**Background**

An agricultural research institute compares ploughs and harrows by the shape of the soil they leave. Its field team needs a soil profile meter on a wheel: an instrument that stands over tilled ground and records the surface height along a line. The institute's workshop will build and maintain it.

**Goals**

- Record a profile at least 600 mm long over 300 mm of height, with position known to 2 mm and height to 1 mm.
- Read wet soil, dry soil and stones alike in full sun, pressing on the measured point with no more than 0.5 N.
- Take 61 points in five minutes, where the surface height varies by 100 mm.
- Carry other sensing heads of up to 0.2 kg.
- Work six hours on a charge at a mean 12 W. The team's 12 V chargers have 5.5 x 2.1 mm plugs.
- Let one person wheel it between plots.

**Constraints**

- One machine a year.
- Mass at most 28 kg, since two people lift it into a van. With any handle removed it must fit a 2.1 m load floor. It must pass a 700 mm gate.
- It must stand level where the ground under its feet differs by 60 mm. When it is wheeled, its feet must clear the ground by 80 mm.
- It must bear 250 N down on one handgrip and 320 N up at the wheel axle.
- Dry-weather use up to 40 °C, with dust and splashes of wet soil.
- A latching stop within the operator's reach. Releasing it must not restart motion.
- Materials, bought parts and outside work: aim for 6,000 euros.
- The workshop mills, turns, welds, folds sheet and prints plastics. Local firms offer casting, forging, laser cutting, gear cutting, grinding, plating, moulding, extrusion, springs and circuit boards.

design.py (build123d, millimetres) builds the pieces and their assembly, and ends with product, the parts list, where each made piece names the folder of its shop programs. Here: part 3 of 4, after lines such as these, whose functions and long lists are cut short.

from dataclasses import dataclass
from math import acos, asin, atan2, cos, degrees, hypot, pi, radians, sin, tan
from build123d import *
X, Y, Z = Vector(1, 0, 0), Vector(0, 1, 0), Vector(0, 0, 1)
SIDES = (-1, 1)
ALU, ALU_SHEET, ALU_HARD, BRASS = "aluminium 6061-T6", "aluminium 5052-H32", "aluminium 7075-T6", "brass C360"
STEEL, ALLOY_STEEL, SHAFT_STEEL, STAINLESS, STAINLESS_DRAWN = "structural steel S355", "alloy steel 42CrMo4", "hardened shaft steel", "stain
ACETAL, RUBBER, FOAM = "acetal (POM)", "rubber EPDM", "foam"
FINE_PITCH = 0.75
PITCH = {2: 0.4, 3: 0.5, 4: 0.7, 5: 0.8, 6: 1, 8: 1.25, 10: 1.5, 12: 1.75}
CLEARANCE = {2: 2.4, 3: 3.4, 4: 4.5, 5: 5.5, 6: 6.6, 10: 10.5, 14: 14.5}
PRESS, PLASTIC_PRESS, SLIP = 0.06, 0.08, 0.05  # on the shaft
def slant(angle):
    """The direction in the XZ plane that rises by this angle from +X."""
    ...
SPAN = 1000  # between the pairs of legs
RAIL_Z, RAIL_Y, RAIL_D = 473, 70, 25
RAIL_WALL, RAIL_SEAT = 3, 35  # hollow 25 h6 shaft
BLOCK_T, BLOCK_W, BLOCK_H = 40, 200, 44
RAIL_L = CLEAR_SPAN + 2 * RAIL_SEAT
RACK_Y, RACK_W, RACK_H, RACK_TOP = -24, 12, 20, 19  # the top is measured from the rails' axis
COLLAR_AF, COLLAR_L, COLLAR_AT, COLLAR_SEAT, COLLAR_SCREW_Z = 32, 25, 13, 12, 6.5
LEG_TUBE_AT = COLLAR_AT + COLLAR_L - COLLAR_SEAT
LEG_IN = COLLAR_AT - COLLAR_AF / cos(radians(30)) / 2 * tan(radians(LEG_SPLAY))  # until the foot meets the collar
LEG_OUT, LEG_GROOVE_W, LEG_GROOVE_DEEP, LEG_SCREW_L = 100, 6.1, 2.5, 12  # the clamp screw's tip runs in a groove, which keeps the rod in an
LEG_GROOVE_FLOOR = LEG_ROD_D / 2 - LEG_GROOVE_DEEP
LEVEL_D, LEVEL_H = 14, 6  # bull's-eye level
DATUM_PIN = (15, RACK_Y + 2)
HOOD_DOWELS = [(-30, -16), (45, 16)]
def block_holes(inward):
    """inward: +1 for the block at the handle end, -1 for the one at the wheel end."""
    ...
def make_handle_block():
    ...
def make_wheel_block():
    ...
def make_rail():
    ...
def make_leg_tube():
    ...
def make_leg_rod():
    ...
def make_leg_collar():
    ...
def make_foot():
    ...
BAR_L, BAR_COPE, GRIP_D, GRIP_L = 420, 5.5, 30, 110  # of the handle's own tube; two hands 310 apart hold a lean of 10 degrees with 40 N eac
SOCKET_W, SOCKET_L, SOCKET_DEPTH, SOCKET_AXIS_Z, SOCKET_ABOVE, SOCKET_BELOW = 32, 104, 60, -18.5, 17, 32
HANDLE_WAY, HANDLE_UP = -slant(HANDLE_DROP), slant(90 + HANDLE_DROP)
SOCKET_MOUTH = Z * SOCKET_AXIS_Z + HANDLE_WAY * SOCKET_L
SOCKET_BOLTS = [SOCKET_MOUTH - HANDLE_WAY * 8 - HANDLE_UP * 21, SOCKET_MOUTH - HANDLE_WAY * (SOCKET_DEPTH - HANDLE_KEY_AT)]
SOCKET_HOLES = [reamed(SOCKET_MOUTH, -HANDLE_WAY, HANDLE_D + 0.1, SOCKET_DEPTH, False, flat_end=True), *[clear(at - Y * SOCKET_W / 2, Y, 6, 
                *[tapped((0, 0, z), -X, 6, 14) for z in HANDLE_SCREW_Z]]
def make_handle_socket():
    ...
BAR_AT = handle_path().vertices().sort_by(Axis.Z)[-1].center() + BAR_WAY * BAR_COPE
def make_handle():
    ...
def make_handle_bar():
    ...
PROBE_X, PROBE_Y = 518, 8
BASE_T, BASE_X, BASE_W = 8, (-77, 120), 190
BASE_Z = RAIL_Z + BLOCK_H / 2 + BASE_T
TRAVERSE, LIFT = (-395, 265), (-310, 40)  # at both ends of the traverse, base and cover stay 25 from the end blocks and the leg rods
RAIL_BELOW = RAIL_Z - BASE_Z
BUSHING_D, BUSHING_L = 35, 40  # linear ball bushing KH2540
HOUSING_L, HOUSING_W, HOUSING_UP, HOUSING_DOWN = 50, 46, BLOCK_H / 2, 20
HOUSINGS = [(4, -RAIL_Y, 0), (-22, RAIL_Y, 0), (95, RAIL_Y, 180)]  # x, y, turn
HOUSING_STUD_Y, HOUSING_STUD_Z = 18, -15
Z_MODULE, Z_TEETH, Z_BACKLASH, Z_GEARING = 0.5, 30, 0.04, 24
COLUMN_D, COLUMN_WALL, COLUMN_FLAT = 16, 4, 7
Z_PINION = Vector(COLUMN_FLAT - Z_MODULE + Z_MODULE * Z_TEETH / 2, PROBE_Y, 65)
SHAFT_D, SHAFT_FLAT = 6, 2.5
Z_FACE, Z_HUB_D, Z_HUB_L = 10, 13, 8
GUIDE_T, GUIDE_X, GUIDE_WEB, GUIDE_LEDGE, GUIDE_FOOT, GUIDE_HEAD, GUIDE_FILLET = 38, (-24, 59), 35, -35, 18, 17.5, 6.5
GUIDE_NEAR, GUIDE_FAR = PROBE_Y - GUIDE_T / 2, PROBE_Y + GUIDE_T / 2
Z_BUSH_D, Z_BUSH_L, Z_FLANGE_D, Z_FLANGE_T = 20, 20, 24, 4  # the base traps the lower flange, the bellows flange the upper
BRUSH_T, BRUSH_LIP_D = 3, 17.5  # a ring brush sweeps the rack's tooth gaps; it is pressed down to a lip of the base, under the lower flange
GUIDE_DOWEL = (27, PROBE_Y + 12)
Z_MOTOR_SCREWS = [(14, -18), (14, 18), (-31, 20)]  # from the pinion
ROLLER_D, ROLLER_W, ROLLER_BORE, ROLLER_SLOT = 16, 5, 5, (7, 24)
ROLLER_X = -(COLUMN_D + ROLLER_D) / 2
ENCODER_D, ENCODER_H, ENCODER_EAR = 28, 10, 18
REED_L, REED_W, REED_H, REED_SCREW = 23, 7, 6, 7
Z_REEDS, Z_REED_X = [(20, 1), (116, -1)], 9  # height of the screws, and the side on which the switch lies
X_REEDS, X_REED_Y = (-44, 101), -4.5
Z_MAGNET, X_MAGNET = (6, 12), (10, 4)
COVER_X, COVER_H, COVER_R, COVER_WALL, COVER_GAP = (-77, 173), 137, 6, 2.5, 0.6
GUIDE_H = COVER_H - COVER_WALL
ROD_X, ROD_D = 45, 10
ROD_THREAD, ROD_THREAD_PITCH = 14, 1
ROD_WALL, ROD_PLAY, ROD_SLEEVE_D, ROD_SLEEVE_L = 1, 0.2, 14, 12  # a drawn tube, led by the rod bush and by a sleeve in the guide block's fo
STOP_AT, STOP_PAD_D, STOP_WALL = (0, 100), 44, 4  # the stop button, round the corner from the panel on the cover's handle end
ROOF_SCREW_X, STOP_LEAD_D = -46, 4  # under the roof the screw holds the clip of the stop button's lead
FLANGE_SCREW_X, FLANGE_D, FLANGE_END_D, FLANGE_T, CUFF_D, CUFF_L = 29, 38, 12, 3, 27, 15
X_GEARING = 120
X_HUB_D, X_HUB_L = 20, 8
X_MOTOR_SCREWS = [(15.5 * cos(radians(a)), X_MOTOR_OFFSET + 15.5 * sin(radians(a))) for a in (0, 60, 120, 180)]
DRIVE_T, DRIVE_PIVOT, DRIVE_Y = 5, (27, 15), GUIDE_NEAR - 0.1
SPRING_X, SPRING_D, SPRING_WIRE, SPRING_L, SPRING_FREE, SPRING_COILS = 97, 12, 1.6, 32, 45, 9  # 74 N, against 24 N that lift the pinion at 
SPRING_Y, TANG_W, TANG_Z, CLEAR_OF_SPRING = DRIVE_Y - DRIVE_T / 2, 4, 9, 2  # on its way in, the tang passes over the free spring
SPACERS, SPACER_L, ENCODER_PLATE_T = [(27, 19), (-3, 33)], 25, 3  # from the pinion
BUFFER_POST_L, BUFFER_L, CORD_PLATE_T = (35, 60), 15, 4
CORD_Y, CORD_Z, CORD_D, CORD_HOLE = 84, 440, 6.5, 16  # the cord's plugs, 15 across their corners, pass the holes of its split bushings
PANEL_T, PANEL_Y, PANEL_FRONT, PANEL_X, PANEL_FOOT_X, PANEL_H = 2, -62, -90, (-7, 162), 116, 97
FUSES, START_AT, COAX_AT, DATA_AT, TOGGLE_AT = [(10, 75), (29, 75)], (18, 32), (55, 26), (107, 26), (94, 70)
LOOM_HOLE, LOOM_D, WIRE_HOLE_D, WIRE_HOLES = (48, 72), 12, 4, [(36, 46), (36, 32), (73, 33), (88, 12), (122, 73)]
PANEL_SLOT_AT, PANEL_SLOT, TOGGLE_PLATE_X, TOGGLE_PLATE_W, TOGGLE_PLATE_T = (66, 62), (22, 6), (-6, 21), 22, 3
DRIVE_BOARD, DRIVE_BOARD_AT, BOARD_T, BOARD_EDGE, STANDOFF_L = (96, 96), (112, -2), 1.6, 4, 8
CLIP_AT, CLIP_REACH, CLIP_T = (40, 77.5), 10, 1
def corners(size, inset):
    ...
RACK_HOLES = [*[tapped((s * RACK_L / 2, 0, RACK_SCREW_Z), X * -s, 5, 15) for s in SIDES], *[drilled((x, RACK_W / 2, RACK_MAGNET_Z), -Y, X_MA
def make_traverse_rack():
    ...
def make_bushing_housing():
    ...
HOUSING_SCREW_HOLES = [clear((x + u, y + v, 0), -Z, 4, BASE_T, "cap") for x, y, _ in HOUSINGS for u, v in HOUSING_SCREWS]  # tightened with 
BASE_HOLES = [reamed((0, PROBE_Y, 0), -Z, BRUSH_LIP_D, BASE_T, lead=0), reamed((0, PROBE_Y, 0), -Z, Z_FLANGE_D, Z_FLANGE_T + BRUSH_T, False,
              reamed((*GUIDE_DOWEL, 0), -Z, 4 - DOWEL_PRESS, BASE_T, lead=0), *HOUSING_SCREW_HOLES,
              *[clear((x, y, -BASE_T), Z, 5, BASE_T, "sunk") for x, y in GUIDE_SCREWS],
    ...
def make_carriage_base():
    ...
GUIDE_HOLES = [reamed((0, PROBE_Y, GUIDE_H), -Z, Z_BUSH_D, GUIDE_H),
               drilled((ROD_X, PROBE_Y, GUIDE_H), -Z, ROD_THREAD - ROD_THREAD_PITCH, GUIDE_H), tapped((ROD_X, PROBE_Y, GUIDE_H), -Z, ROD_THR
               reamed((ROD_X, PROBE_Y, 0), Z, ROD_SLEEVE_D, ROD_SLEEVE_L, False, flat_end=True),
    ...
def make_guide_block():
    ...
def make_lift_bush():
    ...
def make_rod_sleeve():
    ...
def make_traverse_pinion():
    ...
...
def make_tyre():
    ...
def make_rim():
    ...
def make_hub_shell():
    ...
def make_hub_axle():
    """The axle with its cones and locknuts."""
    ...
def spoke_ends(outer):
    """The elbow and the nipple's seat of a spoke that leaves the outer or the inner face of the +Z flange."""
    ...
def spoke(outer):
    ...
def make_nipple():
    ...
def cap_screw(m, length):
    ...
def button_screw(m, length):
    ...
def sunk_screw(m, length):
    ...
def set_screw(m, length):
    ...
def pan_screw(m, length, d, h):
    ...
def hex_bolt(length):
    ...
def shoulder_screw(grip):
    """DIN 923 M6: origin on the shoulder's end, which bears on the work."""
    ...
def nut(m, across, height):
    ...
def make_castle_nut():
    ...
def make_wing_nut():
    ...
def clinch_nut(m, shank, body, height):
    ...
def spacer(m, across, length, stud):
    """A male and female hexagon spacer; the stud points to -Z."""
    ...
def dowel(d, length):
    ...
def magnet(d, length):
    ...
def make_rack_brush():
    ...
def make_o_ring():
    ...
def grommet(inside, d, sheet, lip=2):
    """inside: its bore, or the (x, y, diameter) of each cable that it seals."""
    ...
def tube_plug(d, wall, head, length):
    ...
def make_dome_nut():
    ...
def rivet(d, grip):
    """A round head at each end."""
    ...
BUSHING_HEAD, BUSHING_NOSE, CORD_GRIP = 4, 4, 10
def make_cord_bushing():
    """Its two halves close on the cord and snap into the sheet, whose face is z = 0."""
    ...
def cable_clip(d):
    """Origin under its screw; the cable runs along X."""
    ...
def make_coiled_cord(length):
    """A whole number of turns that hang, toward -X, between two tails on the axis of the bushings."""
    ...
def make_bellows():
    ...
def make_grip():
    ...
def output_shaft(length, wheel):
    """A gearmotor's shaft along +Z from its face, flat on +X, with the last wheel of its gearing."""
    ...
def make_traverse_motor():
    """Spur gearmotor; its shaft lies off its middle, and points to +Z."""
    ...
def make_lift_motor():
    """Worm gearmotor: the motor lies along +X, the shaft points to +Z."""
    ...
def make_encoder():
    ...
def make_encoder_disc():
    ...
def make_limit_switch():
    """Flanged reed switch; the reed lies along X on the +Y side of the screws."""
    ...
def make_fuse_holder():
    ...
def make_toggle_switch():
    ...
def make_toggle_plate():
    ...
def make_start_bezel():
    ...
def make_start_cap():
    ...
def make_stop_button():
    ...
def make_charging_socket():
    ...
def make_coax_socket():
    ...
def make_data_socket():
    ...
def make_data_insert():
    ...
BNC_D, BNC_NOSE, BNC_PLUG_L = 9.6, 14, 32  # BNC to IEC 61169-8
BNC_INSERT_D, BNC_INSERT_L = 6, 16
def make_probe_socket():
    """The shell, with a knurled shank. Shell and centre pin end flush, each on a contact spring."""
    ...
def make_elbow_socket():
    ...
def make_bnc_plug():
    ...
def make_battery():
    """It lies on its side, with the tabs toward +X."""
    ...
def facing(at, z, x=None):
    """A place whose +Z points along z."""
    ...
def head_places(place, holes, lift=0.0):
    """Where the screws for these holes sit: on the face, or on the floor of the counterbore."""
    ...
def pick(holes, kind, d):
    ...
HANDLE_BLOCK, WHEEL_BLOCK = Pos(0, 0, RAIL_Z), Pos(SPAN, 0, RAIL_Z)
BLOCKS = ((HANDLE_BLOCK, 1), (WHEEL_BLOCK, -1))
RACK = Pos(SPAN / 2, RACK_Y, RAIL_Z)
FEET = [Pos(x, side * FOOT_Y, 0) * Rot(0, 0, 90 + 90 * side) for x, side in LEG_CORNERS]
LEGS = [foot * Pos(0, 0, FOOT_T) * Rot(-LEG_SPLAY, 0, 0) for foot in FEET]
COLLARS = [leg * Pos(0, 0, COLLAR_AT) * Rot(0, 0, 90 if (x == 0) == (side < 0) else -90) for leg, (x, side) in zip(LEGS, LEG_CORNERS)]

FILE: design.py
SOCKET = HANDLE_BLOCK * Pos(-BLOCK_T / 2, 0, 0)
HANDLE = SOCKET * facing(SOCKET_MOUTH - HANDLE_WAY * SOCKET_DEPTH, HANDLE_UP, HANDLE_WAY)
GRIPS = [HANDLE * facing(BAR_AT + Y * s * BAR_L / 2, Y * s) for s in (1, -1)]

CARRIAGE = Pos(PROBE_X, 0, BASE_Z)
HOUSING_PLACES = [CARRIAGE * Pos(x, y, RAIL_BELOW) * Rot(0, 0, turn) for x, y, turn in HOUSINGS]
CORD_PLATE = HOUSING_PLACES[1] * facing((-HOUSING_L / 2 - CORD_PLATE_T, 0, 0), X, Y)
BUFFER_POSTS = [HOUSING_PLACES[1] * facing((-HOUSING_L / 2 - CORD_PLATE_T, -HOUSING_STUD_Y, HOUSING_STUD_Z), -X), HOUSING_PLACES[2] * facing((-HOUSING_L / 2, HOUSING_STUD_Y, HOUSING_STUD_Z), -X)]
DRIVE_PLATE = CARRIAGE * facing((0, DRIVE_Y, 0), -Y, X)
X_MOTOR = DRIVE_PLATE * Pos(on_drive(0, 0, 0))
X_SHAFT = X_MOTOR * Rot(0, 0, 90)
X_GEAR = X_SHAFT * Pos(0, 0, DRIVE_Y - RACK_Y)
ENCODER_PLATE = X_MOTOR * Pos(0, 0, DRIVE_T + SPACER_L)
Z_MOTOR = CARRIAGE * facing((Z_PINION.X, GUIDE_FAR, Z_PINION.Z), -Y, X)
Z_GEAR = CARRIAGE * facing(Z_PINION, Y, X)
ENCODERS = [ENCODER_PLATE * Pos(0, 0, ENCODER_PLATE_T), Z_MOTOR * Pos(0, 0, GUIDE_T) * Rot(0, 0, 90)]
ROLLER = CARRIAGE * facing((ROLLER_X, PROBE_Y, Z_PINION.Z), Y)
REEDS = [*[CARRIAGE * facing((x, X_REED_Y, -BASE_T), -Z, X) for x in X_REEDS], *[CARRIAGE * facing((Z_REED_X, GUIDE_FAR, z), Y, X * -s) for z, s in Z_REEDS]]
DRIVE_BOARD_PLACE = CARRIAGE * Pos(*DRIVE_BOARD_AT, PANEL_H - PANEL_T + STANDOFF_L)
COVER_TOP = CARRIAGE * Pos(0, PROBE_Y, COVER_H)
ROD_BUSH = COVER_TOP * Pos(ROD_X, 0, 0) * Rot(0, 0, 60)
STOP_BUTTON = CARRIAGE * facing((COVER_X[0], *STOP_AT), -X)
ROOF_CLIP = CARRIAGE * facing((ROOF_SCREW_X, 0, GUIDE_H), -Z, -Y)
PROBE = Pos(PROBE_X, PROBE_Y, 0)
CROSSHEAD = PROBE * Pos(0, 0, CROSSHEAD_Z)
COLUMN, GUIDE_ROD = PROBE * Pos(0, 0, COLUMN_Z), PROBE * Pos(ROD_X, 0, ROD_TUBE_Z)
PROBE_SOCKET = PROBE * facing((0, INSULATOR_Y[0], INSULATOR_Z + SOCKET_Z), -Y)
CONTACTS = [PROBE * facing((0, -STEM_D / 2, INSULATOR_Z + z), -Y) for z in CONTACT_Z]

HOOD = Pos(HOOD_X, 0, HOOD_Z)
ELBOW = HOOD * Pos(*ELBOW_AT, 0) * Rot(0, 0, ELBOW_TURN)
PLUGS = [PROBE_SOCKET * Pos(0, 0, BNC_NOSE - 10), ELBOW * facing((6.5 + BNC_NOSE - 10, 0, ELBOW_Z), X)]
CORD_BUSHINGS = [CORD_PLATE * Pos(*CORD_AT, CORD_PLATE_T), facing((HOOD_X, CORD_Y, CORD_Z), -X)]
CORD_ENDS = [(place * Pos(0, 0, BUSHING_HEAD - CORD_GRIP)).position for place in CORD_BUSHINGS]
LOGGER = HOOD * facing((LOGGER_AT[0], HOOD_IN, LOGGER_AT[1]), -Y, X)
BATTERY_PLACE = HOOD * Pos(BATTERY_X, 0, BATTERY_Z)
FORK = facing(FORK_AT, -Y, ARM_WAY)  # X along the arms, Y up from them
WHEEL = facing(AXLE_AT, -Y, X)
JACK = facing(TRUNNION_AT, JACK_WAY, slant(JACK_RISE - 90))
JACK_ROOT = Pos(HOOD_X + WALL_T, 0, RAIL_Z)
JACK_RAILS = [JACK_ROOT * facing((JACK_ROOT_T, y, 0), -Y, X) for y in (JACK_RAIL_Y + JACK_RAIL_T, -JACK_RAIL_Y)]
SPOKE_PLACES = {outer: [WHEEL * Rot(0, 0, SPOKE_PHASE + 360 * k / SPOKES) * Rot(180 * (k % 2), 0, 0) for k in range(SPOKES) if (k % 4 < 2) == outer] for outer in (True, False)}


def panel_place(at):
    return CARRIAGE * facing(on_panel(*at), -Y, X)


def wall_place(at):
    return HOOD * facing(on_far_wall(*at), Y, X)


def behind(place):
    """For the nut of a panel part."""
    return place * Pos(0, 0, -PANEL_T) * Rot(180, 0, 0)


FUSE_PLACES = [*[panel_place(at) for at in FUSES], wall_place(MAIN_FUSE_AT)]
TOGGLE_PLACES = [panel_place(TOGGLE_AT), wall_place(MAIN_SWITCH_AT)]

if __name__ == "__main__":
    rail, leg_tube, leg_rod, collar, foot, housing = make_rail(), make_leg_tube(), make_leg_rod(), make_leg_collar(), make_foot(), make_bushing_housing()
    lift_bush, cover_screw, yoke_rod, fork_arm, fork_bush, jack_rail = make_lift_bush(), make_cover_screw(), make_yoke_rod(), make_fork_arm(), make_fork_bush(), make_jack_rail()
    encoder, encoder_disc, limit_switch, fuse_holder, toggle, bnc_plug = make_encoder(), make_encoder_disc(), make_limit_switch(), make_fuse_holder(), make_toggle_switch(), make_bnc_plug()
    outer_spoke, inner_spoke, nipple = spoke(True), spoke(False), make_nipple()
    m3x6, m3x8, m4x8, m4x6, m4x8_set, tapping = cap_screw(3, 6), cap_screw(3, 8), button_screw(4, 8), cap_screw(4, 6), set_screw(4, 8), pan_screw(2.9, 9.5, 5.5, 2.4)

    shoulder_5, clinch_m4, spring_pin = shoulder_screw(ARM_T), clinch_nut(4, 5.4, 7.9, 2), sleeve(3, 1.8, CRANK_D)

    def copies(part, places):
        return [place * part for place in places]

    def nipple_place(outer):
        elbow, seat = spoke_ends(outer)
        return facing(seat, seat - elbow)

    block_caps = [(place, h) for place, inward in BLOCKS for h in pick(block_holes(inward), "drilled", CLEARANCE[5])]
    assembly = Compound(children=[
        HANDLE_BLOCK * make_handle_block(),  # Handle block-1
        WHEEL_BLOCK * make_wheel_block(),  # Wheel block-1
        *copies(rail, [facing((SPAN / 2, s * RAIL_Y, RAIL_Z), X) for s in SIDES]),  # Rail
        *copies(tube_plug(RAIL_D, RAIL_WALL, 4, 12), [facing(((SPAN - RAIL_L) / 2, s * RAIL_Y, RAIL_Z), -X) for s in SIDES]),  # Rail plug
        *copies(cap_screw(5, 30), [head_places(place, [h])[0] for place, h in block_caps if h.along.Z]),  # Rail clamp screw
        RACK * make_traverse_rack(),  # Traverse rack-1
        *copies(cap_screw(5, 45), [head_places(place, [h])[0] for place, h in block_caps if h.along.X]),  # Rack screw
        *copies(magnet(*X_MAGNET), head_places(RACK, RACK_HOLES[2:], -X_MAGNET[1])),  # Traverse magnet
        HANDLE_BLOCK * Pos(0, 0, BLOCK_H / 2 - LEVEL_H) * dowel(LEVEL_D, LEVEL_H),  # Spirit level-1
        HANDLE_BLOCK * Pos(*DATUM_PIN, BLOCK_H / 2 - 6) * dowel(3, 12),  # Datum pin-1
        *copies(leg_tube, [leg * Pos(0, 0, LEG_TUBE_AT) for leg in LEGS]),  # Leg tube
        *copies(collar, COLLARS),  # Leg collar
        *copies(hex_bolt(LEG_SCREW_L), [place * facing((0, LEG_GROOVE_FLOOR + LEG_SCREW_L, COLLAR_SCREW_Z), Y) for place in COLLARS]),  # Leg clamp screw
        *copies(leg_rod, LEGS),  # Leg rod
        *copies(foot, FEET),  # Foot
        *copies(sunk_screw(5, 12), [place * Rot(180, 0, 0) for place in FEET]),  # Foot screw
        SOCKET * make_handle_socket(),  # Handle socket-1
        *copies(cap_screw(6, 45), head_places(HANDLE_BLOCK, pick(block_holes(1), "drilled", CLEARANCE[6]))),  # Socket screw
        HANDLE * make_handle(),  # Handle-1
        HANDLE * facing(BAR_AT - Y * BAR_L / 2, Y) * make_handle_bar(),  # Handle bar-1
        *copies(make_grip(), GRIPS),  # Grip
        *copies(hex_bolt(45), [SOCKET * facing(at + Y * SOCKET_W / 2, Y) for at in SOCKET_BOLTS]),  # Handle bolt
        *copies(make_wing_nut(), [SOCKET * facing(at - Y * SOCKET_W / 2, -Y, slant(-40)) for at in SOCKET_BOLTS]),  # Wing nut

        CARRIAGE * make_carriage_base(),  # Carriage base-1
        *copies(housing, HOUSING_PLACES),  # Bushing housing
        *copies(sleeve(BUSHING_D + PRESS, RAIL_D + 0.04, BUSHING_L), [place * facing((HOUSING_L / 2 - BUSHING_L - 4, 0, 0), X) for place in HOUSING_PLACES]),  # Linear bushing
        *copies(cap_screw(4, 10), head_places(CARRIAGE, HOUSING_SCREW_HOLES)),  # Housing screw
        CORD_PLATE * make_cord_plate(),  # Cord plate-1
        CORD_PLATE * facing((HOUSING_STUD_Y, HOUSING_STUD_Z, 0), -Z) * button_screw(4, 10),  # Cord plate screw-1
        BUFFER_POSTS[0] * spacer(4, 7, BUFFER_POST_L[0], 8),  # Buffer post-1
        BUFFER_POSTS[1] * spacer(4, 7, BUFFER_POST_L[1], 8),  # Long buffer post-1
        *copies(turned([(4, -8), (4, 0), (11, 0), (11, BUFFER_L - 3), (8, BUFFER_L)]), [place * Pos(0, 0, length) for place, length in zip(BUFFER_POSTS, BUFFER_POST_L)]),  # Buffer
        CARRIAGE * Pos(*CLIP_AT, 0) * cable_clip(CORD_D),  # Cord clip-1
        CARRIAGE * Pos(*CLIP_AT, 2 * CLIP_T) * m4x8,  # Cord clip screw-1
        CARRIAGE * make_guide_block(),  # Guide block-1
        *copies(sunk_screw(5, 16), head_places(CARRIAGE, pick(BASE_HOLES, "drilled", CLEARANCE[5]))),  # Guide screw
        CARRIAGE * Pos(*GUIDE_DOWEL, -6) * dowel(4, 12),  # Guide dowel-1
        *copies(lift_bush, [CARRIAGE * Pos(0, PROBE_Y, 0), CARRIAGE * facing((0, PROBE_Y, GUIDE_H), -Z)]),  # Lift bush
        CARRIAGE * Pos(0, PROBE_Y, -Z_FLANGE_T - BRUSH_T) * make_rack_brush(),  # Rack brush-1
        CARRIAGE * Pos(ROD_X, PROBE_Y, 0) * make_rod_sleeve(),  # Rod sleeve-1
        ROLLER * Pos(0, 0, -ROLLER_W / 2) * sleeve(8.5, ROLLER_BORE, ROLLER_W),  # Roller inner ring-1
        ROLLER * Pos(0, 0, -ROLLER_W / 2) * sleeve(ROLLER_D, 8.55, ROLLER_W),  # Roller outer ring-1
        *copies(sleeve(8, ROLLER_BORE + 0.1, 1), [ROLLER * Pos(0, 0, z) for z in (-ROLLER_W / 2 - 1, ROLLER_W / 2)]),  # Roller shim
        ROLLER * Pos(0, 0, -18) * dowel(ROLLER_BORE, 36),  # Roller pin-1
        Z_MOTOR * make_lift_motor(),  # Lift motor-1
        Z_MOTOR * output_shaft(GUIDE_T + ENCODER_H, 32),  # Lift motor shaft-1
        *copies(cap_screw(4, 40), head_places(CARRIAGE, pick(GUIDE_HOLES, "drilled", CLEARANCE[4]))),  # Lift motor screw
        Z_GEAR * make_lift_pinion(),  # Lift pinion-1
        Z_GEAR * facing((SHAFT_FLAT + 4, 0, (Z_FACE + Z_HUB_L) / 2), X) * set_screw(3, 4),  # Lift pinion screw-1
        DRIVE_PLATE * make_drive_plate(),  # Drive plate-1
        CARRIAGE * facing((DRIVE_PIVOT[0], GUIDE_NEAR, DRIVE_PIVOT[1]), -Y) * shoulder_5,  # Drive pivot screw-1
        CARRIAGE * Pos(SPRING_X, SPRING_Y, 0) * make_drive_spring(),  # Drive spring-1
        CARRIAGE * Pos(SPRING_X, SPRING_Y, 0) * m4x6,  # Spring seat screw-1
        X_MOTOR * make_traverse_motor(),  # Traverse motor-1
        X_SHAFT * output_shaft(DRIVE_T + SPACER_L + ENCODER_PLATE_T + ENCODER_H, 16),  # Traverse motor shaft-1
        *copies(sunk_screw(3, 10), head_places(DRIVE_PLATE, pick(DRIVE_HOLES, "drilled", CLEARANCE[3]))),  # Traverse motor screw
        X_GEAR * make_traverse_pinion(),  # Traverse pinion-1
        X_GEAR * facing((SHAFT_FLAT + 6, 0, (RACK_W + X_HUB_L) / 2), X) * set_screw(4, 6),  # Traverse pinion screw-1
        *copies(spacer(3, 5.5, SPACER_L, 4.5), head_places(DRIVE_PLATE, pick(DRIVE_HOLES, "tapped", 3))),  # Encoder spacer
        ENCODER_PLATE * make_encoder_plate(),  # Encoder plate-1
        *copies(m3x8, head_places(ENCODER_PLATE, pick(ENCODER_PLATE_HOLES, "drilled", CLEARANCE[3]))),  # Encoder plate screw
        *copies(encoder, ENCODERS),  # Encoder
        *copies(encoder_disc, ENCODERS),  # Encoder disc
        *copies(m3x6, [ENCODERS[0] * Pos(s * ENCODER_EAR, 0, 3) for s in SIDES]),  # Traverse encoder screw
        *copies(m3x8, [ENCODERS[1] * Pos(s * ENCODER_EAR, 0, 3) for s in SIDES]),  # Lift encoder screw
        *copies(limit_switch, REEDS),  # Limit switch
        *copies(m3x8, [place * Pos(s * REED_SCREW, 0, REED_H / 2) for place in REEDS for s in SIDES]),  # Limit switch screw
        CARRIAGE * make_panel(),  # Panel-1
        *copies(m4x8, head_places(CARRIAGE, pick(PANEL_HOLES, "drilled", CLEARANCE[4]))),  # Panel screw
        behind(panel_place(LOOM_HOLE)) * Pos(0, 0, -PANEL_T) * grommet(LOOM_D - 3, LOOM_D, PANEL_T),  # Panel grommet-1
        *copies(grommet(2.5, WIRE_HOLE_D, PANEL_T, 1), [panel_place(at) * Pos(0, 0, -PANEL_T) for at in WIRE_HOLES]),  # Wire grommet
        *copies(fuse_holder, FUSE_PLACES),  # Fuse holder
        *copies(nut(12, 15, 3), [behind(place) for place in FUSE_PLACES]),  # Fuse holder nut
        panel_place(START_AT) * make_start_bezel(),  # Start button-1
        panel_place(START_AT) * make_start_cap(),  # Start button cap-1
        behind(panel_place(START_AT)) * nut(16, 19, 4),  # Start button nut-1
        *copies(toggle, TOGGLE_PLACES),  # Toggle switch
        TOGGLE_PLACES[0] * make_toggle_plate(),  # Toggle plate-1
        *copies(nut(6, 8, 2), [TOGGLE_PLACES[0] * Pos(0, 0, TOGGLE_PLATE_T), TOGGLE_PLACES[1]]),  # Toggle nut
        panel_place(COAX_AT) * make_coax_socket(),  # Coaxial socket-1
        *copies(cap_screw(2, 5), head_places(CARRIAGE, pick(PANEL_HOLES, "tapped", 2), 2)),  # Coaxial socket screw
        panel_place(DATA_AT) * make_data_socket(),  # Data socket-1
        panel_place(DATA_AT) * make_data_insert(),  # Data socket insert-1
        *copies(button_screw(3, 8), head_places(CARRIAGE, pick(PANEL_HOLES, "drilled", CLEARANCE[3]), 2)),  # Data socket screw
        *copies(nut(3, 5.5, 2.4), [behind(place) for place in head_places(CARRIAGE, pick(PANEL_HOLES, "drilled", CLEARANCE[3]))]),  # Data socket nut
        *copies(sleeve(4.2, 3, STANDOFF_L), [CARRIAGE * Pos(x, y, PANEL_H - PANEL_T) for x, y in DRIVE_BOARD_POSTS]),  # Board standoff
        DRIVE_BOARD_PLACE * make_drive_board(),  # Drive board-1
        *copies(m3x6, [DRIVE_BOARD_PLACE * Pos(x, y, BOARD_T) for x, y in corners(DRIVE_BOARD, BOARD_EDGE)]),  # Drive board screw
        CARRIAGE * make_cover(),  # Cover-1
        STOP_BUTTON * make_stop_button(),  # Stop button-1
        STOP_BUTTON * facing(-Z * STOP_WALL, -Z) * nut(22, 27, 5),  # Stop button nut-1
        ROOF_CLIP * cable_clip(STOP_LEAD_D),  # Roof clip-1
        ROOF_CLIP * facing(-Z * COVER_WALL, -Z) * button_screw(4, 10),  # Roof screw-1
        ROOF_CLIP * Pos(0, 0, 2 * CLIP_T) * nut(4, 7, 3.2),  # Roof nut-1
        COVER_TOP * make_bellows_flange(),  # Bellows flange-1
        *copies(cover_screw, [COVER_TOP * Pos(s * FLANGE_SCREW_X, 0, FLANGE_T) for s in SIDES]),  # Cover screw
        ROD_BUSH * make_rod_bush(),  # Rod bush-1
        ROD_BUSH * facing((ROD_BUSH_D / 2, 0, ROD_BUSH_H / 2), X) * cap_screw(3, 4),  # Oil screw-1
        PROBE * Pos(0, 0, BELLOWS_Z) * make_bellows(),  # Bellows-1

        COLUMN * make_lift_rack(),  # Lift rack-1
        *copies(magnet(*Z_MAGNET), head_places(COLUMN, COLUMN_MAGNET_HOLES, -Z_MAGNET[1] - 1)),  # Lift magnet
        PROBE * Pos(0, 0, COLUMN_TOP) * make_bellows_cap(),  # Bellows cap-1
        CROSSHEAD * make_crosshead(),  # Crosshead-1
        CROSSHEAD * Pos(COLUMN_D / 2, 0, CROSSHEAD_T - KEY_L) * dowel(KEY_D, KEY_L),  # Rack key-1
        *copies(make_o_ring(), [COLUMN * Pos(0, 0, z + BUFFER_CORD / 2) for z in (COLUMN_SEAT, COLUMN_STOP)]),  # Lift buffer
        COLUMN * Pos(0, 0, COLUMN_STOP + BUFFER_CORD) * sleeve(STOP_WASHER[0], COLUMN_D + 0.2, STOP_WASHER[1]),  # Lift stop washer-1
        COLUMN * facing((0, -CRANK_D / 2, COLUMN_PIN.at.Z), Y) * spring_pin,  # Lift stop pin-1
        GUIDE_ROD * make_guide_rod(),  # Guide rod-1
        *copies(tube_plug(ROD_D, ROD_WALL, ROD_PLUG_H, 10), [GUIDE_ROD * Rot(180, 0, 0), GUIDE_ROD * Pos(0, 0, GUIDE_ROD_L)]),  # Rod plug
        CROSSHEAD * facing((ROD_X, CROSSHEAD_W / 2, CROSSHEAD_T / 2), Y) * m3x8,  # Guide rod screw-1
        PROBE * Pos(0, 0, INSULATOR_Z + INSULATOR_FLAT) * make_stem(),  # Stem-1
        *copies(yoke_rod, [PROBE * Pos(s * YOKE_ROD_X, 0, YOKE_TOP - YOKE_ROD_SEAT) for s in SIDES]),  # Yoke rod
        *copies(m4x8_set, [CROSSHEAD * facing((s * YOKE_ROD_X, -YOKE_ROD_D / 2 - 8, YOKE_ROD_SEAT / 2), -Y) for s in SIDES]),  # Yoke rod screw
        PROBE * Pos(0, 0, YOKE_TOP) * make_yoke(),  # Yoke-1
        *copies(make_needle_bush(), [PROBE * Pos(0, 0, YOKE_TOP - YOKE_H), PROBE * facing((0, 0, YOKE_TOP - YOKE_NOTCH - YOKE_SPOT_FACE), -Z)]),  # Needle bush
        PROBE * Pos(0, 0, INSULATOR_Z) * make_insulator(),  # Insulator-1
        PROBE * Pos(0, 0, BARREL_Z) * make_needle_barrel(),  # Needle barrel-1
        PROBE * facing((0, STEM_GROOVE[0] / 2 + 8, INSULATOR_Z + INSULATOR_FLAT - STEM_IN / 2), Y) * m4x8_set,  # Insulator screw-1
        *copies(make_contact_spring(), CONTACTS),  # Contact spring
        PROBE * Pos(0, 0, NEEDLE_TOP) * make_needle_spring(),  # Needle spring-1
        PROBE * Pos(0, 0, NEEDLE_TOP - NEEDLE_L) * make_needle(),  # Needle-1
        PROBE * facing((0, 0, NEEDLE_TIP + FOOT_NUT_H), -Z) * make_dome_nut(),  # Needle foot-1
        PROBE * Pos(0, 0, PAD_Z) * Rot(0, 0, PAD_TURN) * make_needle_pad(),  # Needle pad-1
        *copies(nut(2, 4, 1.6), [PROBE * Pos(0, 0, z) for z in (PAD_Z + PAD_T, PAD_Z - 1.6)]),  # Pad nut
        PROBE_SOCKET * make_probe_socket(),  # Probe socket-1
        PROBE_SOCKET * Pos(0, 0, -SOCKET_IN) * sleeve(BNC_INSERT_D, CONTACT_D, BNC_INSERT_L),  # Probe socket insert-1
        PROBE_SOCKET * turned([(CONTACT_D, -SOCKET_IN), (CONTACT_D, BNC_NOSE - 1)]),  # Probe socket pin-1
        *copies(bnc_plug, PLUGS),  # Lead plug

        HOOD * make_hood(),  # Hood-1
        HOOD * make_far_wall(),  # Far wall-1
        HOOD * make_end_wall(),  # End wall-1
        HOOD * make_doubler(),  # Doubler-1
        *copies(rivet(RIVET_D, HOOD_T + BULKHEAD_T), head_places(HOOD, ROOF_RIVET_HOLES)),  # Doubler rivet
        *copies(dowel(4, 10), [facing((HOOD_X - 6, y, RAIL_Z + z), X) for y, z in HOOD_DOWELS]),  # Hood dowel
        *copies(cap_screw(6, 30), head_places(JACK_ROOT, JACK_ROOT_HOLES[:4])),  # Hood screw
        ELBOW * make_elbow_socket(),  # Elbow socket-1
        behind(ELBOW) * nut(10, 16, 5),  # Elbow socket nut-1
        *copies(make_cord_bushing(), CORD_BUSHINGS),  # Cord bushing
        facing(CORD_ENDS[0], X, Z) * make_coiled_cord((CORD_ENDS[1] - CORD_ENDS[0]).length),  # Coiled cord-1
        wall_place(CHARGE_AT) * make_charging_socket(),  # Charging socket-1
        behind(wall_place(CHARGE_AT)) * nut(8, 13, 4),  # Charging socket nut-1
        wall_place(CLEAT_AT) * make_cleat_post(),  # Cleat post-1
        wall_place(CLEAT_AT) * Pos(0, 0, CLEAT_L) * make_cleat_head(),  # Cleat head-1
        HOOD * make_bulkhead(),  # Bulkhead-1
        *copies(rivet(RIVET_D, HOOD_T + BULKHEAD_T), head_places(HOOD, RIVET_HOLES)),  # Bulkhead rivet
        HOOD * facing((BULKHEAD_X[0], *GROMMET_AT), X) * grommet(GROMMET_BORE, GROMMET_D, BULKHEAD_T),  # Grommet-1
        HOOD * make_battery_tray(),  # Battery tray-1
        *copies(clinch_m4, [HOOD * facing((WALL_T + TRAY_T, y, z), X) for y, z in TRAY_SCREWS]),  # Tray nut
        *copies(button_screw(4, 8), [HOOD * facing((0, y, z), -X) for y, z in TRAY_SCREWS]),  # Tray screw
        HOOD * Pos(BATTERY_X, 0, TRAY_Z + TRAY_T) * make_battery_pad(),  # Battery pad-1
        *copies(turned([(8.4, -4), (10, 0)]), [HOOD * facing((WALL_T + TRAY_T, 1.6 * y, z), -X) for y, z in TRAY_SCREWS]),  # Battery buffer
        BATTERY_PLACE * make_battery(),  # Battery-1
        HOOD * Pos(BATTERY_X, 0, TRAY_Z + TRAY_T) * make_battery_strap(),  # Battery strap-1
        *copies(clinch_m4, [HOOD * Pos(BATTERY_X, s * STRAP_SCREW_Y, TRAY_Z + TRAY_T + STRAP_T) for s in SIDES]),  # Strap nut
        *copies(m4x8, head_places(HOOD, TRAY_HOLES[2:])),  # Strap screw
        LOGGER * make_logger_case(),  # Logger case-1
        LOGGER * make_logger_gasket(),  # Logger gasket-1
        LOGGER * facing(LOGGER_INLET, X, -Z) * grommet(list(GROMMET_CABLES.values()), GROMMET_D, LOGGER_WALL),  # Logger grommet-1
        LOGGER * Pos(LOGGER_BOARD_AT) * make_logger_board(),  # Logger board-1
        *copies(tapping, [LOGGER * facing(at - Z * BOARD_T, -Z) for at in LOGGER_BOARD_POSTS]),  # Logger board screw
        *copies(tapping, [LOGGER * facing((*at, -HOOD_T), -Z) for at in LOGGER_SCREWS]),  # Logger case screw

        *copies(fork_arm, [FORK * Pos(0, 0, z) for z in (HUB_W / 2, -HUB_W / 2 - ARM_T)]),  # Fork arm
        FORK * Pos(0, 0, -HUB_W / 2) * make_fork_tube(),  # Fork tube-1

        FORK * facing((HOOP_AT, ARM_W / 2, 0), Y, X) * make_hoop(),  # Hoop-1
        *copies(fork_bush, [FORK * facing((0, 0, s * (HUB_W / 2 + ARM_T)), Z * s) for s in (1, -1)]),  # Fork bush
        FORK * make_pivot_axle(),  # Pivot axle-1
        *copies(pan_screw(6, 12, 12, 4.6), head_places(HOOD, PIVOT_SCREW_HOLES)),  # Pivot screw
        *copies(jack_rail, JACK_RAILS),  # Jack rail
        facing(TRUNNION_AT, Y, JACK_WAY) * make_jack_trunnion(),  # Jack trunnion-1
        JACK_ROOT * make_jack_root(),  # Jack root-1
        *copies(cap_screw(5, 16), head_places(JACK_ROOT, JACK_ROOT_HOLES[4:])),  # Jack rail screw
        facing(NUT_AT, Y, JACK_WAY) * make_jack_nut(),  # Jack nut-1
        *copies(shoulder_5, [facing(NUT_AT + Y * s * NUT_HALF, Y * s) for s in (1, -1)]),  # Jack nut screw
        JACK * make_jack_spindle(),  # Jack spindle-1
        JACK * facing((0, 0, -JACK_BLOCK / 2), -Z) * sleeve(THRUST_D, JOURNAL_D + 0.2, THRUST_RING),  # Thrust housing ring-1
        JACK * Pos(0, 0, -JACK_BLOCK / 2 - THRUST_H) * sleeve(THRUST_D, JOURNAL_D, THRUST_H - THRUST_RING),  # Thrust shaft ring-1
        JACK * facing((0, 0, SPINDLE_STOP), -Z, Y) * make_castle_nut(),  # Castle nut-1
        JACK * facing((0, -CRANK_D / 2, SPINDLE_STOP - STOP_PIN_AT), Y) * spring_pin,  # Castle nut pin-1
        JACK * make_crank_stem(),  # Crank stem-1
        JACK * facing((0, 0, CRANK_STEM), X, Z) * make_crank_arm(),  # Crank arm-1
        JACK * facing((CRANK_THROW, 0, CRANK_STEM), Z, X) * make_crank_grip(),  # Crank grip-1
        JACK * facing((0, -CRANK_D / 2, CRANK_PIN_Z), Y) * spring_pin,  # Crank pin-1
        WHEEL * make_hub_axle(),  # Hub axle-1
        WHEEL * make_hub_shell(),  # Hub shell-1
        *copies(outer_spoke, SPOKE_PLACES[True]),  # Outer spoke
        *copies(inner_spoke, SPOKE_PLACES[False]),  # Inner spoke
        *copies(nipple, [place * nipple_place(outer) for outer in (True, False) for place in SPOKE_PLACES[outer]]),  # Nipple
        WHEEL * make_rim(),  # Rim-1
        WHEEL * make_tyre(),  # Tyre-1
        *copies(sleeve(20, 10.5, 2), [WHEEL * facing((0, 0, s * (HUB_W / 2 + ARM_T)), Z * s) for s in (1, -1)]),  # Axle washer
        *copies(nut(AXLE_D, 16, 8.4), [WHEEL * facing((0, 0, s * (HUB_W / 2 + ARM_T + 2)), Z * s) for s in (1, -1)]),  # Axle nut
    ])

    # ============================================================ PRODUCT
    def every(name, count, first=1):
        return [f"{name}-{k}" for k in range(first, first + count)]

    def made(material, finish, **more):
        return {"material": material, "finish": finish, **more}

    def bought(name, finish=None, grams=None, **more):
        return {"bought": name, **({"finish": finish} if finish else {}), **({"grams": grams} if grams else {}), **more}

    def male(d, start, end, pitch=None):
        return {"male": True, "d": d, "pitch": pitch or PITCH[d], "from": [0, 0, start], "to": [0, 0, end]}

    def female(d, start, end, pitch=None, at=(0, 0)):
        return {"male": False, "d": d, "pitch": pitch or PITCH[d], "from": [*at, start], "to": [*at, end]}

    def taps(holes):
        return [{"male": False, "d": h.d, "pitch": h.pitch, "from": h.at, "to": h.at + h.along * h.depth} for h in holes if h.pitch]

    def put(names, way=None, travel=40, **more):
        names = [names] if isinstance(names, str) else names
        return {"put": names, **({"from": way, "travel": travel} if way else {}), **more}

    def group(name, steps, way=None, travel=40, **more):
        return [{"group": name, "steps": steps}, put("@" + name, way, travel, **more)]

    def toward(place, way=Z):
        return (place * Pos(way)).position - place.position

    def at_on(place, point):
        return (place * Pos(point)).position

    BRIGHT, CREAM, OFF_WHITE, BLACK, WHITE = "aluminium", "#f1e9da paint", "#e9e2da paint", "black plastic", "white plastic"
    WHEEL_UNIT = "20 inch cycle front wheel, 36 spokes, cup-and-cone hub, solid tyre of 500 at most"
    X_UNIT = f"DC motor with spur gearhead, 12 V 6 W, 0.72 A, 3000 rpm, {X_GEARING}:1, 0.8 N m, long shaft 6 with flat"
    Z_UNIT = f"DC motor with worm gearhead, 12 V 18 W, 2.2 A, 3000 rpm, {Z_GEARING}:1, self-locking, 0.4 N m, long shaft 6 with flat"
    ENCODER_UNIT, START_UNIT, DATA_UNIT = "optical shaft encoder 5 V, 200 lines, bore 6", "square push button 16 mm, 24 V 1 A", "round data socket, shell 12, square flange"
    PROBE_UNIT, THRUST_UNIT = "BNC press-in socket with knurled shank 11", "banded thrust ball bearing 12 x 21 x 5, greased"
    pieces = {
        "Handle block": made(ALU, BRIGHT), "Wheel block": made(ALU, BRIGHT), "Rail": made(SHAFT_STEEL, "chrome"), "Traverse rack": made(ALU_HARD, BRIGHT),
        "Leg tube": made(ALU, BRIGHT), "Leg collar": made(ALU, BRIGHT), "Leg rod": made(ALU, BRIGHT), "Foot": made(ALU_SHEET, BRIGHT),
        "Handle socket": made(ALU, BRIGHT, threads=taps(SOCKET_HOLES)), "Handle": made(ALLOY_STEEL, "chrome"), "Handle bar": made(ALLOY_STEEL, "chrome"),
        "Carriage base": made(ALU, BRIGHT), "Bushing housing": made(ALU, BRIGHT), "Cord plate": made(ALU_SHEET, BRIGHT), "Guide block": made(ALU, BRIGHT, threads=taps(GUIDE_HOLES)),
        "Lift bush": made(ACETAL, WHITE), "Lift pinion": made(BRASS, "brass"), "Traverse pinion": made(BRASS, "brass"), "Drive plate": made(ALU, BRIGHT), "Encoder plate": made(ALU_SHEET, BRIGHT),
        "Drive spring": made(STAINLESS_DRAWN, "stainless steel"), "Panel": made(ALU_SHEET, "#b8a98f paint"), "Toggle plate": made(ACETAL, BLACK), "Drive board": made("FR4", "green plastic"), "Cover": made("PA12", CREAM),
        "Bellows flange": made(ALU, BRIGHT), "Cover screw": made(BRASS, "brass", threads=[male(4, -THUMB_SHANK, -1.5)]),
        "Rod bush": made(BRASS, "brass", threads=[male(ROD_THREAD, -ROD_BUSH_SHANK, -2, ROD_THREAD_PITCH), *taps(ROD_BUSH_HOLES)]),
        "Lift rack": made(ALU_HARD, "#55575c anodised aluminium", threads=taps(COLUMN_HOLES)), "Bellows cap": made(ALU, BRIGHT, threads=[male(10, -16, -3)]), "Crosshead": made(ALU, BRIGHT, threads=taps(CROSSHEAD_HOLES)),
        "Guide rod": made(STAINLESS_DRAWN, "stainless steel"), "Rod sleeve": made(ACETAL, WHITE), "Stem": made(STAINLESS, "stainless steel", threads=[male(10, STEM_L + STEM_STUD, STEM_L + 3)]),
        "Yoke rod": made(SHAFT_STEEL, "chrome"), "Yoke": made(ALU, BRIGHT), "Needle bush": made(ACETAL, WHITE), "Insulator": made(ACETAL, WHITE, threads=taps(INSULATOR_HOLES)),
        "Needle barrel": made(BRASS, "gold"), "Contact spring": made(STAINLESS_DRAWN, "stainless steel"), "Needle spring": made(STAINLESS_DRAWN, "stainless steel"),
        "Needle": made(STAINLESS_DRAWN, "stainless steel", threads=[male(2, 0, NEEDLE_THREAD)]), "Needle pad": made(ACETAL, WHITE),
        "Hood": made(ALU_SHEET, BRIGHT), "Far wall": made(ALU_SHEET, BRIGHT), "End wall": made(ALU_SHEET, BRIGHT), "Bulkhead": made(ALU_SHEET, BRIGHT), "Doubler": made(ALU_SHEET, BRIGHT),
        "Battery tray": made(ALU_SHEET, BRIGHT), "Battery strap": made(ALU_SHEET, BRIGHT), "Battery pad": made(FOAM, "black rubber"),
        "Logger case": made("PETG", "grey plastic"), "Logger gasket": made(FOAM, "black rubber"), "Logger board": made("FR4", "green plastic"),
        "Cleat post": made(ALU, BRIGHT, threads=[male(6, -CLEAT_IN - CLEAT_STUDS[0], -CLEAT_IN - 1.5), male(6, CLEAT_L + CLEAT_STUDS[1], CLEAT_L + 1.5)]), "Cleat head": made(ACETAL, "#2b2d38 plastic", threads=taps(CLEAT_HEAD_HOLES)),
        "Fork arm": made(STEEL, OFF_WHITE), "Fork tube": made(STEEL, OFF_WHITE), "Hoop": made(STEEL, OFF_WHITE), "Fork bush": made(ACETAL, WHITE), "Pivot axle": made(ALLOY_STEEL, "zinc steel"),
        "Jack rail": made(ALU, BRIGHT, threads=taps(JACK_RAIL_HOLES)), "Jack root": made(ALU, BRIGHT), "Jack trunnion": made(BRASS, "brass"), "Jack nut": made(BRASS, "brass", threads=taps(NUT_HOLES)),
        "Jack spindle": made(ALLOY_STEEL, "zinc steel", threads=[male(JACK_THREAD, SPINDLE_END, SPINDLE_END + SPINDLE_THREAD_L - 3)]),
        "Crank stem": made(ALU, "black paint"), "Crank arm": made(ALU, "black paint"), "Crank grip": made(ALU, "black paint")}
    for name, piece in pieces.items():
        piece["folder"] = name.lower().replace(" ", "_")
    for name, standard in {
            "Rail clamp screw": "ISO4762 M5x30", "Rack screw": "ISO4762 M5x45", "Traverse magnet": "MAGNET 10x4", "Lift magnet": "MAGNET 6x12", "Datum pin": "ISO2338 3x12",
            "Leg clamp screw": "ISO4017 M6x12", "Foot screw": "ISO10642 M5x12", "Socket screw": "ISO4762 M6x45", "Handle bolt": "ISO4017 M6x45", "Wing nut": "DIN315 M6",
            "Housing screw": "ISO4762 M4x10", "Guide screw": "ISO10642 M5x16", "Cord plate screw": "ISO7380 M4x10", "Cord clip screw": "ISO7380 M4x8", "Guide dowel": "ISO2338 4x12", "Roller pin": "ISO2338 5x36",
            "Roller inner ring": "BEARING 625", "Roller outer ring": "BEARING 625", "Lift motor screw": "ISO4762 M4x40", "Lift pinion screw": "ISO4026 M3x4", "Spring seat screw": "ISO4762 M4x6",
            "Traverse motor screw": "ISO10642 M3x10", "Traverse pinion screw": "ISO4026 M4x6", "Encoder plate screw": "ISO4762 M3x8", "Traverse encoder screw": "ISO4762 M3x6",
            "Lift encoder screw": "ISO4762 M3x8", "Limit switch screw": "ISO4762 M3x8", "Panel screw": "ISO7380 M4x8", "Coaxial socket screw": "ISO4762 M2x5",
            "Data socket screw": "ISO7380 M3x8", "Data socket nut": "ISO4032 M3", "Board standoff": "STANDOFF M3x8", "Drive board screw": "ISO4762 M3x6", "Oil screw": "ISO4762 M3x4", "Lift buffer": "ORING 15x4",
            "Guide rod screw": "ISO4762 M3x8", "Yoke rod screw": "ISO4026 M4x8", "Insulator screw": "ISO4026 M4x8", "Rack key": "ISO2338 3x12", "Roof screw": "ISO7380 M4x10", "Roof nut": "ISO4032 M4",
            "Pad nut": "ISO4032 M2", "Needle foot": "DIN1587 M2", "Hood dowel": "ISO2338 4x10", "Hood screw": "ISO4762 M6x30",
            "Elbow socket nut": "ISO4035 M10x0.75", "Charging socket": "JACK 5.5x2.1", "Charging socket nut": "ISO4035 M8x1",
            "Tray nut": "CLINCH M4", "Strap nut": "CLINCH M4", "Tray screw": "ISO7380 M4x8",
            "Strap screw": "ISO7380 M4x8", "Logger board screw": "TAPPING 2.9x9.5", "Logger case screw": "TAPPING 2.9x9.5", "Pivot screw": "ISO7045 M6x12", "Jack rail screw": "ISO4762 M5x16",
            "Battery buffer": "FOOT 10x4", "Bulkhead rivet": "RIVET 3x3.5", "Doubler rivet": "RIVET 3x3.5", "Axle washer": "ISO7089 M10", "Axle nut": "ISO4032 M10x1"}.items():
        pieces[name] = bought(standard, BRIGHT if standard.startswith("RIVET") else "stainless steel" if name.endswith(("screw", "foot")) else None)
    shoulder = lambda grip: bought(f"shoulder screw DIN 923 M6 x {grip}", "stainless steel", 7, threads=[male(6, 0, -9)])
    pieces |= {
        "Spirit level": bought("bull's-eye spirit level 14 x 6", "#cfe06a plastic", 2), "Grip": bought("rubber handle grip for 22 mm tube", "black rubber", 45, material="rubber"),
        "Linear bushing": bought("linear ball bushing KH2540-PP, 25 x 35 x 40, sealed", "blackened steel", 66),
        "Rack brush": bought("ring brush 24 x 11 x 3, nylon bristles inward", BLACK, 1, material="PA6"),
        **{name: bought(f"hexagon spacer M4 x {length}", "zinc steel", round(0.26 * length), threads=[male(4, 0, -8), female(4, length, length - 10)])
           for name, length in zip(("Buffer post", "Long buffer post"), BUFFER_POST_L)},
        "Buffer": bought("rubber buffer 11 x 15 with M4 stud", "black rubber", 3, threads=[male(4, 0, -8)]), "Roller shim": bought("shim ring 5 x 8 x 1", "stainless steel", 0.3),
        "Lift stop washer": bought("shim ring DIN 988 16 x 22 x 1", "stainless steel", 1.4),
        "Lift motor": bought(Z_UNIT, "#5f7fa8 paint", 720, threads=[female(4, 0, -10, at=at) for at in Z_MOTOR_SCREWS]), "Lift motor shaft": bought(Z_UNIT, "steel", 30),
        "Traverse motor": bought(X_UNIT, "zinc steel", 210, threads=[female(3, 0, -7, at=at) for at in X_MOTOR_SCREWS]), "Traverse motor shaft": bought(X_UNIT, "steel", 18),
        "Encoder": bought(ENCODER_UNIT, BLACK, 10), "Encoder disc": bought(ENCODER_UNIT, BRIGHT, 3),
        "Encoder spacer": bought("hexagon spacer M3 x 25", "brass", 5, threads=[male(3, 0, -4.5), female(3, SPACER_L, SPACER_L - 10)]),
        "Drive pivot screw": shoulder(DRIVE_T), "Jack nut screw": shoulder(ARM_T),
        "Limit switch": bought("flanged reed sensor, normally closed, 30 V 0.2 A", BLACK, 4),
        "Fuse holder": bought("panel fuse holder 5 x 20 with slow fuse, 12 V", BLACK, 8, threads=[male(12, 0, -10, 1)]), "Fuse holder nut": bought("panel nut M12 x 1", BLACK, 1, threads=[female(12, 0, 3, 1)]),
        "Toggle switch": bought("toggle switch M6 x 0.75, 28 V 6 A", "chrome", 5, threads=[male(6, 6, -PANEL_T, FINE_PITCH)]),
        "Toggle nut": bought("panel nut M6 x 0.75", "chrome", 0.4, threads=[female(6, 0, 2, FINE_PITCH)]), "Grommet": bought("rubber grommet 16 x 20 x 1.5", "black rubber", 2, material=RUBBER),
        "Panel grommet": bought("rubber grommet 9 x 12 x 2", "black rubber", 1, material=RUBBER), "Wire grommet": bought("grommet 2.5 x 4 x 2", "#b9b4aa rubber", 0.1, material=RUBBER),
        "Logger grommet": bought("split sealing grommet 20 x 3 for four cables", "black rubber", 3, material=RUBBER),
        "Rail plug": bought("ribbed end plug for tube 25 x 3", BLACK, 3, material="LDPE"), "Rod plug": bought("ribbed end plug for tube 10 x 1", "grey plastic", 0.5, material="LDPE"),
        "Start button": bought(START_UNIT, "#c4c6cc plastic", 10, threads=[male(16, 0, -10, 1)]), "Start button cap": bought(START_UNIT, BLACK, 1),
        "Start button nut": bought("panel nut M16 x 1", BLACK, 1, threads=[female(16, 0, 4, 1)]),
        "Stop button": bought("latching mushroom stop button 22 mm, 24 V 10 A", "red plastic", 45, threads=[male(22, 0, -12, 1)]), "Stop button nut": bought("panel nut M22 x 1", BLACK, 2, threads=[female(22, 0, 5, 1)]),
        "Coaxial socket": bought("BNC socket with square flange", "chrome", 12), "Data socket": bought(DATA_UNIT, BRIGHT, 18), "Data socket insert": bought(DATA_UNIT, "#e59a3c plastic", 2),
        "Probe socket": bought(PROBE_UNIT, "chrome", 8), "Probe socket insert": bought(PROBE_UNIT, WHITE, 1, material="PTFE"), "Probe socket pin": bought(PROBE_UNIT, "gold", 0.5),
        "Elbow socket": bought("BNC elbow bulkhead socket", "chrome", 18, threads=[male(10, 0, -9, FINE_PITCH)]), "Lead plug": bought("BNC plug", "chrome", 12),
        "Bellows": bought("rubber bellows 59 x 580, 44 folds, cuffs 26, two breather holes", "black rubber", 150, material="rubber CR"),
        "Coiled cord": bought("coiled cord 6 x 0.5 mm2, 6.5 thick, coil 228 to 910 long, with two Micro-Fit plugs", "black rubber", 190, material="TPU"),
        "Cord bushing": bought("split snap-in strain relief bushing for cord 6.5, hole 16, sheet 4", BLACK, 2, material="PA6"), "Roof clip": bought("cable clip, P shape, for 4", BLACK, 1, material="PA6"),
        "Cord clip": bought("cable clip, P shape, for 6.5", BLACK, 1, material="PA6"), "Battery": bought("sealed lead battery 12 V 9 Ah, 151 x 65 x 94", BLACK, 2600),
        "Castle nut": bought("castle nut DIN 935 M12", "zinc steel", 15, threads=[female(JACK_THREAD, 0, CASTLE_H)]),
        **dict.fromkeys(("Crank pin", "Castle nut pin", "Lift stop pin"), bought("spring pin ISO 8752 3 x 20", "blackened steel", 0.7)),
        "Thrust housing ring": bought(THRUST_UNIT, "steel", 2), "Thrust shaft ring": bought(THRUST_UNIT, "steel", 4),
        "Hub axle": bought(WHEEL_UNIT, "steel", 130, threads=[male(AXLE_D, s * AXLE_L / 2, s * HUB_W / 2, 1) for s in SIDES]), "Hub shell": bought(WHEEL_UNIT, "chrome", 110),
        "Outer spoke": bought(WHEEL_UNIT, "zinc steel", 4.8), "Inner spoke": bought(WHEEL_UNIT, "zinc steel", 4.8), "Nipple": bought(WHEEL_UNIT, "chrome", 1),
        "Rim": bought(WHEEL_UNIT, BRIGHT, 330), "Tyre": bought(WHEEL_UNIT, "#3a383c rubber", 780, material="rubber")}

    spokes = [*every("Outer spoke", SPOKES // 2), *every("Inner spoke", SPOKES // 2), *every("Nipple", SPOKES)]
    probe_socket = ["Probe socket-1", "Probe socket insert-1", "Probe socket pin-1"]
    bodies = {
        "frame": ["Handle block-1"],
        **{f"leg {k}": [f"Leg rod-{k}", f"Foot-{k}", f"Foot screw-{k}"] for k in range(1, 5)},
        "carriage": ["Carriage base-1", *every("Bushing housing", 3), *every("Linear bushing", 3), *every("Housing screw", 12), "Cord plate-1", "Cord plate screw-1", "Cord bushing-1", "Buffer post-1", "Long buffer post-1",
                     "Cord clip-1", "Cord clip screw-1", *every("Buffer", 2), "Guide block-1", *every("Guide screw", 4), "Guide dowel-1", *every("Lift bush", 2), "Rack brush-1", "Rod sleeve-1", "Roller inner ring-1", *every("Roller shim", 2), "Roller pin-1",
                     "Lift motor-1", *every("Lift motor screw", 3), "Drive pivot screw-1", "Drive spring-1", "Spring seat screw-1", "Encoder-2", *every("Lift encoder screw", 2), *every("Limit switch", 4),
                     *every("Limit switch screw", 8), "Panel-1", *every("Panel screw", 2), *every("Fuse holder", 2), *every("Fuse holder nut", 2), "Start button-1", "Start button cap-1", "Start button nut-1",
                     "Panel grommet-1", *every("Wire grommet", 5), "Toggle switch-1", "Toggle plate-1", "Toggle nut-1", "Coaxial socket-1", *every("Coaxial socket screw", 4), "Data socket-1", "Data socket insert-1", *every("Data socket screw", 4),
                     *every("Data socket nut", 4), *every("Board standoff", 4), "Drive board-1", *every("Drive board screw", 4), "Cover-1", "Bellows flange-1", *every("Cover screw", 2), "Rod bush-1", "Oil screw-1", "Bellows-1",
                     "Stop button-1", "Stop button nut-1", "Roof clip-1", "Roof screw-1", "Roof nut-1"],
        "drive plate": ["Drive plate-1", "Traverse motor-1", *every("Traverse motor screw", 4), *every("Encoder spacer", 2), "Encoder plate-1", *every("Encoder plate screw", 2), "Encoder-1", *every("Traverse encoder screw", 2)],
        "traverse pinion": ["Traverse motor shaft-1", "Traverse pinion-1", "Traverse pinion screw-1", "Encoder disc-1"],
        "lift pinion": ["Lift motor shaft-1", "Lift pinion-1", "Lift pinion screw-1", "Encoder disc-2"],
        "roller": ["Roller outer ring-1"],
        "probe": ["Lift rack-1", *every("Lift magnet", 2), "Bellows cap-1", "Crosshead-1", "Rack key-1", *every("Lift buffer", 2), "Lift stop washer-1", "Lift stop pin-1", "Guide rod screw-1", "Stem-1",
                  *every("Yoke rod", 2), *every("Yoke rod screw", 2), "Yoke-1", *every("Needle bush", 2), "Insulator-1", "Insulator screw-1", "Needle barrel-1", *every("Contact spring", 2), "Needle spring-1",
                  *probe_socket, "Lead plug-1"],
        "needle": ["Needle-1", "Needle foot-1", "Needle pad-1", *every("Pad nut", 2)],
        "guide rod": ["Guide rod-1", *every("Rod plug", 2)],
        "fork": [*every("Fork arm", 2), "Fork tube-1", "Hoop-1", *every("Fork bush", 2), "Hub axle-1", *every("Axle washer", 2), *every("Axle nut", 2)],
        "wheel": ["Hub shell-1", *spokes, "Rim-1", "Tyre-1"],
        "trunnion": ["Jack trunnion-1", "Thrust housing ring-1"],
        "crank": ["Jack spindle-1", "Thrust shaft ring-1", "Castle nut-1", "Castle nut pin-1", "Crank stem-1", "Crank arm-1", "Crank grip-1", "Crank pin-1"],
        "jack nut": ["Jack nut-1", *every("Jack nut screw", 2)]}

    # Shoulder screws, set screws, the needle's nuts, bellows cap and cleat get medium threadlocker, and the jack's thread grease; no join below names them
    joins = [
        *[[f"Rail-{k}", block, "clamp"] for k in (1, 2) for block in ("Handle block-1", "Wheel block-1")], *[[f"Rail plug-{k}", f"Rail-{k}", "press"] for k in (1, 2)],
        *[[f"Leg tube-{k}", "Handle block-1" if k < 3 else "Wheel block-1", "press"] for k in range(1, 5)], *[[f"Leg collar-{k}", f"Leg tube-{k}", "press"] for k in range(1, 5)],
        *[[f"Traverse magnet-{k}", "Traverse rack-1", "glue"] for k in (1, 2)], *[[f"Lift magnet-{k}", "Lift rack-1", "glue"] for k in (1, 2)],
        ["Spirit level-1", "Handle block-1", "glue"], ["Datum pin-1", "Handle block-1", "press"], ["Handle-1", "Handle socket-1", "clamp"],
        ["Handle bar-1", "Handle-1", "weld"], *[[f"Grip-{k}", "Handle bar-1", "press"] for k in (1, 2)],  # TIG
        *[[f"Linear bushing-{k}", f"Bushing housing-{k}", "press"] for k in (1, 2, 3)], *[[f"Lift bush-{k}", "Guide block-1", "press"] for k in (1, 2)],
        ["Guide dowel-1", "Carriage base-1", "press"], ["Rack brush-1", "Carriage base-1", "press"], ["Rod sleeve-1", "Guide block-1", "press"], ["Roller pin-1", "Guide block-1", "press"], ["Roller inner ring-1", "Roller pin-1", "press"],
        ["Encoder disc-1", "Traverse motor shaft-1", "press"], ["Encoder disc-2", "Lift motor shaft-1", "press"], *[[f"Board standoff-{k}", "Panel-1", "press"] for k in range(1, 5)],
        *[[name, "Lift rack-1", "press"] for name in (*every("Lift buffer", 2), "Lift stop pin-1")], ["Rack key-1", "Crosshead-1", "press"], *[[f"Rod plug-{k}", "Guide rod-1", "press"] for k in (1, 2)],
        *[[f"Needle bush-{k}", "Yoke-1", "press"] for k in (1, 2)], *[[f"Yoke rod-{k}", "Yoke-1", "glue"] for k in (1, 2)],
        ["Needle barrel-1", "Insulator-1", "press"], ["Probe socket-1", "Insulator-1", "press"], ["Castle nut pin-1", "Jack spindle-1", "press"],
        ["Bellows-1", "Bellows flange-1", "press"],  # the upper cuff is stretched over the cap in the same way
        ["Lead plug-1", "Probe socket-1", "press"], ["Lead plug-2", "Elbow socket-1", "press"],  # bayonets
        ["Cord bushing-1", "Cord plate-1", "snap"], ["Cord bushing-2", "End wall-1", "snap"], ["Coiled cord-1", "Cord bushing-2", "press"],  # the other bushing grips the cord in the same way
        ["Logger gasket-1", "Far wall-1", "glue"], ["Logger grommet-1", "Logger case-1", "snap"],
        ["End wall-1", "Hood-1", "weld"], ["Far wall-1", "Hood-1", "weld"], ["Far wall-1", "End wall-1", "weld"],  # TIG, from inside
        *[[f"Hood dowel-{k}", "Wheel block-1", "press"] for k in (1, 2)],
        *[[f"Tray nut-{k}", "Battery tray-1", "press"] for k in (1, 2)], *[[f"Strap nut-{k}", "Battery strap-1", "press"] for k in (1, 2)], ["Battery pad-1", "Battery tray-1", "glue"],
        *[[f"Battery buffer-{k}", "Battery tray-1", "glue"] for k in (1, 2)], ["Grommet-1", "Bulkhead-1", "snap"], *[[name, "Panel-1", "snap"] for name in ("Panel grommet-1", *every("Wire grommet", 5))],
        *[[f"Fork arm-{k}", other, "weld"] for k in (1, 2) for other in ("Fork tube-1", "Hoop-1")], *[[f"Fork bush-{k}", f"Fork arm-{k}", "press"] for k in (1, 2)],  # MIG
        ["Crank arm-1", "Crank stem-1", "weld"], ["Crank grip-1", "Crank arm-1", "weld"], ["Crank pin-1", "Jack spindle-1", "press"], ["Crank pin-1", "Crank stem-1", "press"]]  # TIG

    def joint(name, kind, on, moves, at, axis, travel=None, **more):
        return {"name": name, "type": kind, "on": on, "moves": moves, "at": at, "axis": axis, **({"range": travel} if travel else {}), **more}

    DRIVE_LIFT = degrees((TANG_Z - 4) / (SPRING_X + TANG_W / 2 - DRIVE_PIVOT[0]))
    JACK_LEAD = PITCH[JACK_THREAD] / 360
    CRANK_TURNS = JACK_STROKE / JACK_LEAD
    joints = [
        joint("traverse", "slide", "frame", "carriage", (PROBE_X, RAIL_Y, RAIL_Z), X, TRAVERSE),
        joint("lift", "slide", "carriage", "probe", (PROBE_X, PROBE_Y, BASE_Z + Z_PINION.Z), Z, LIFT),
        joint("needle", "slide", "probe", "needle", (PROBE_X, PROBE_Y, BARREL_Z - BARREL_OUT), Z, (0, NEEDLE_STROKE)),  # it is free to turn too
        joint("guide rod", "slide", "probe", "guide rod", at_on(GUIDE_ROD, Z * ROD_SCREW_AT), Z, (0, ROD_FLOAT), holds_by="load"),  # the ground pushes it up, and it falls back
        joint("drive plate", "hinge", "carriage", "drive plate", at_on(DRIVE_PLATE, (*DRIVE_PIVOT, DRIVE_T / 2)), Y, (0, DRIVE_LIFT)),
        joint("traverse pinion", "hinge", "drive plate", "traverse pinion", X_GEAR.position, Y),
        joint("lift pinion", "hinge", "carriage", "lift pinion", Z_GEAR.position, Y),
        joint("roller", "hinge", "carriage", "roller", ROLLER.position, Y),
        joint("fork", "hinge", "frame", "fork", FORK_AT, Y),
        joint("wheel", "hinge", "fork", "wheel", AXLE_AT, Y),
        joint("trunnion", "hinge", "frame", "trunnion", TRUNNION_AT, Y),
        joint("crank", "hinge", "trunnion", "crank", TRUNNION_AT, JACK_WAY, (0, CRANK_TURNS)),  # in use the wheel stays on the floor and this end of the frame rises
        joint("jack nut", "slide", "trunnion", "jack nut", NUT_AT, -JACK_WAY),
        *[joint(f"leg {k}", "slide", "frame", f"leg {k}", at_on(leg, (0, 0, COLLAR_AT)), toward(leg, -Z), (-LEG_IN, LEG_OUT),
                holds_by=[f"Leg clamp screw-{k}", f"Leg rod-{k}"]) for k, leg in enumerate(LEGS, 1)]]  # in use the foot stays down and the frame rises

    def end_group(block, legs, more):
        steps = [put(block)]
        for k in legs:
            down = toward(LEGS[k - 1], -Z)
            steps += [put(f"Leg tube-{k}", down, 60), put(f"Leg collar-{k}", down, 40)]
        return steps + more

    def housing_group(k):
        return group(f"housing {k}", [put(f"Bushing housing-{k}"), put(f"Linear bushing-{k}", toward(HOUSING_PLACES[k - 1], X), 60)], X, 600)

    def panel_part(names, nut_name, way):
        return [put(names, way, 50), put(nut_name, -way, 40)]
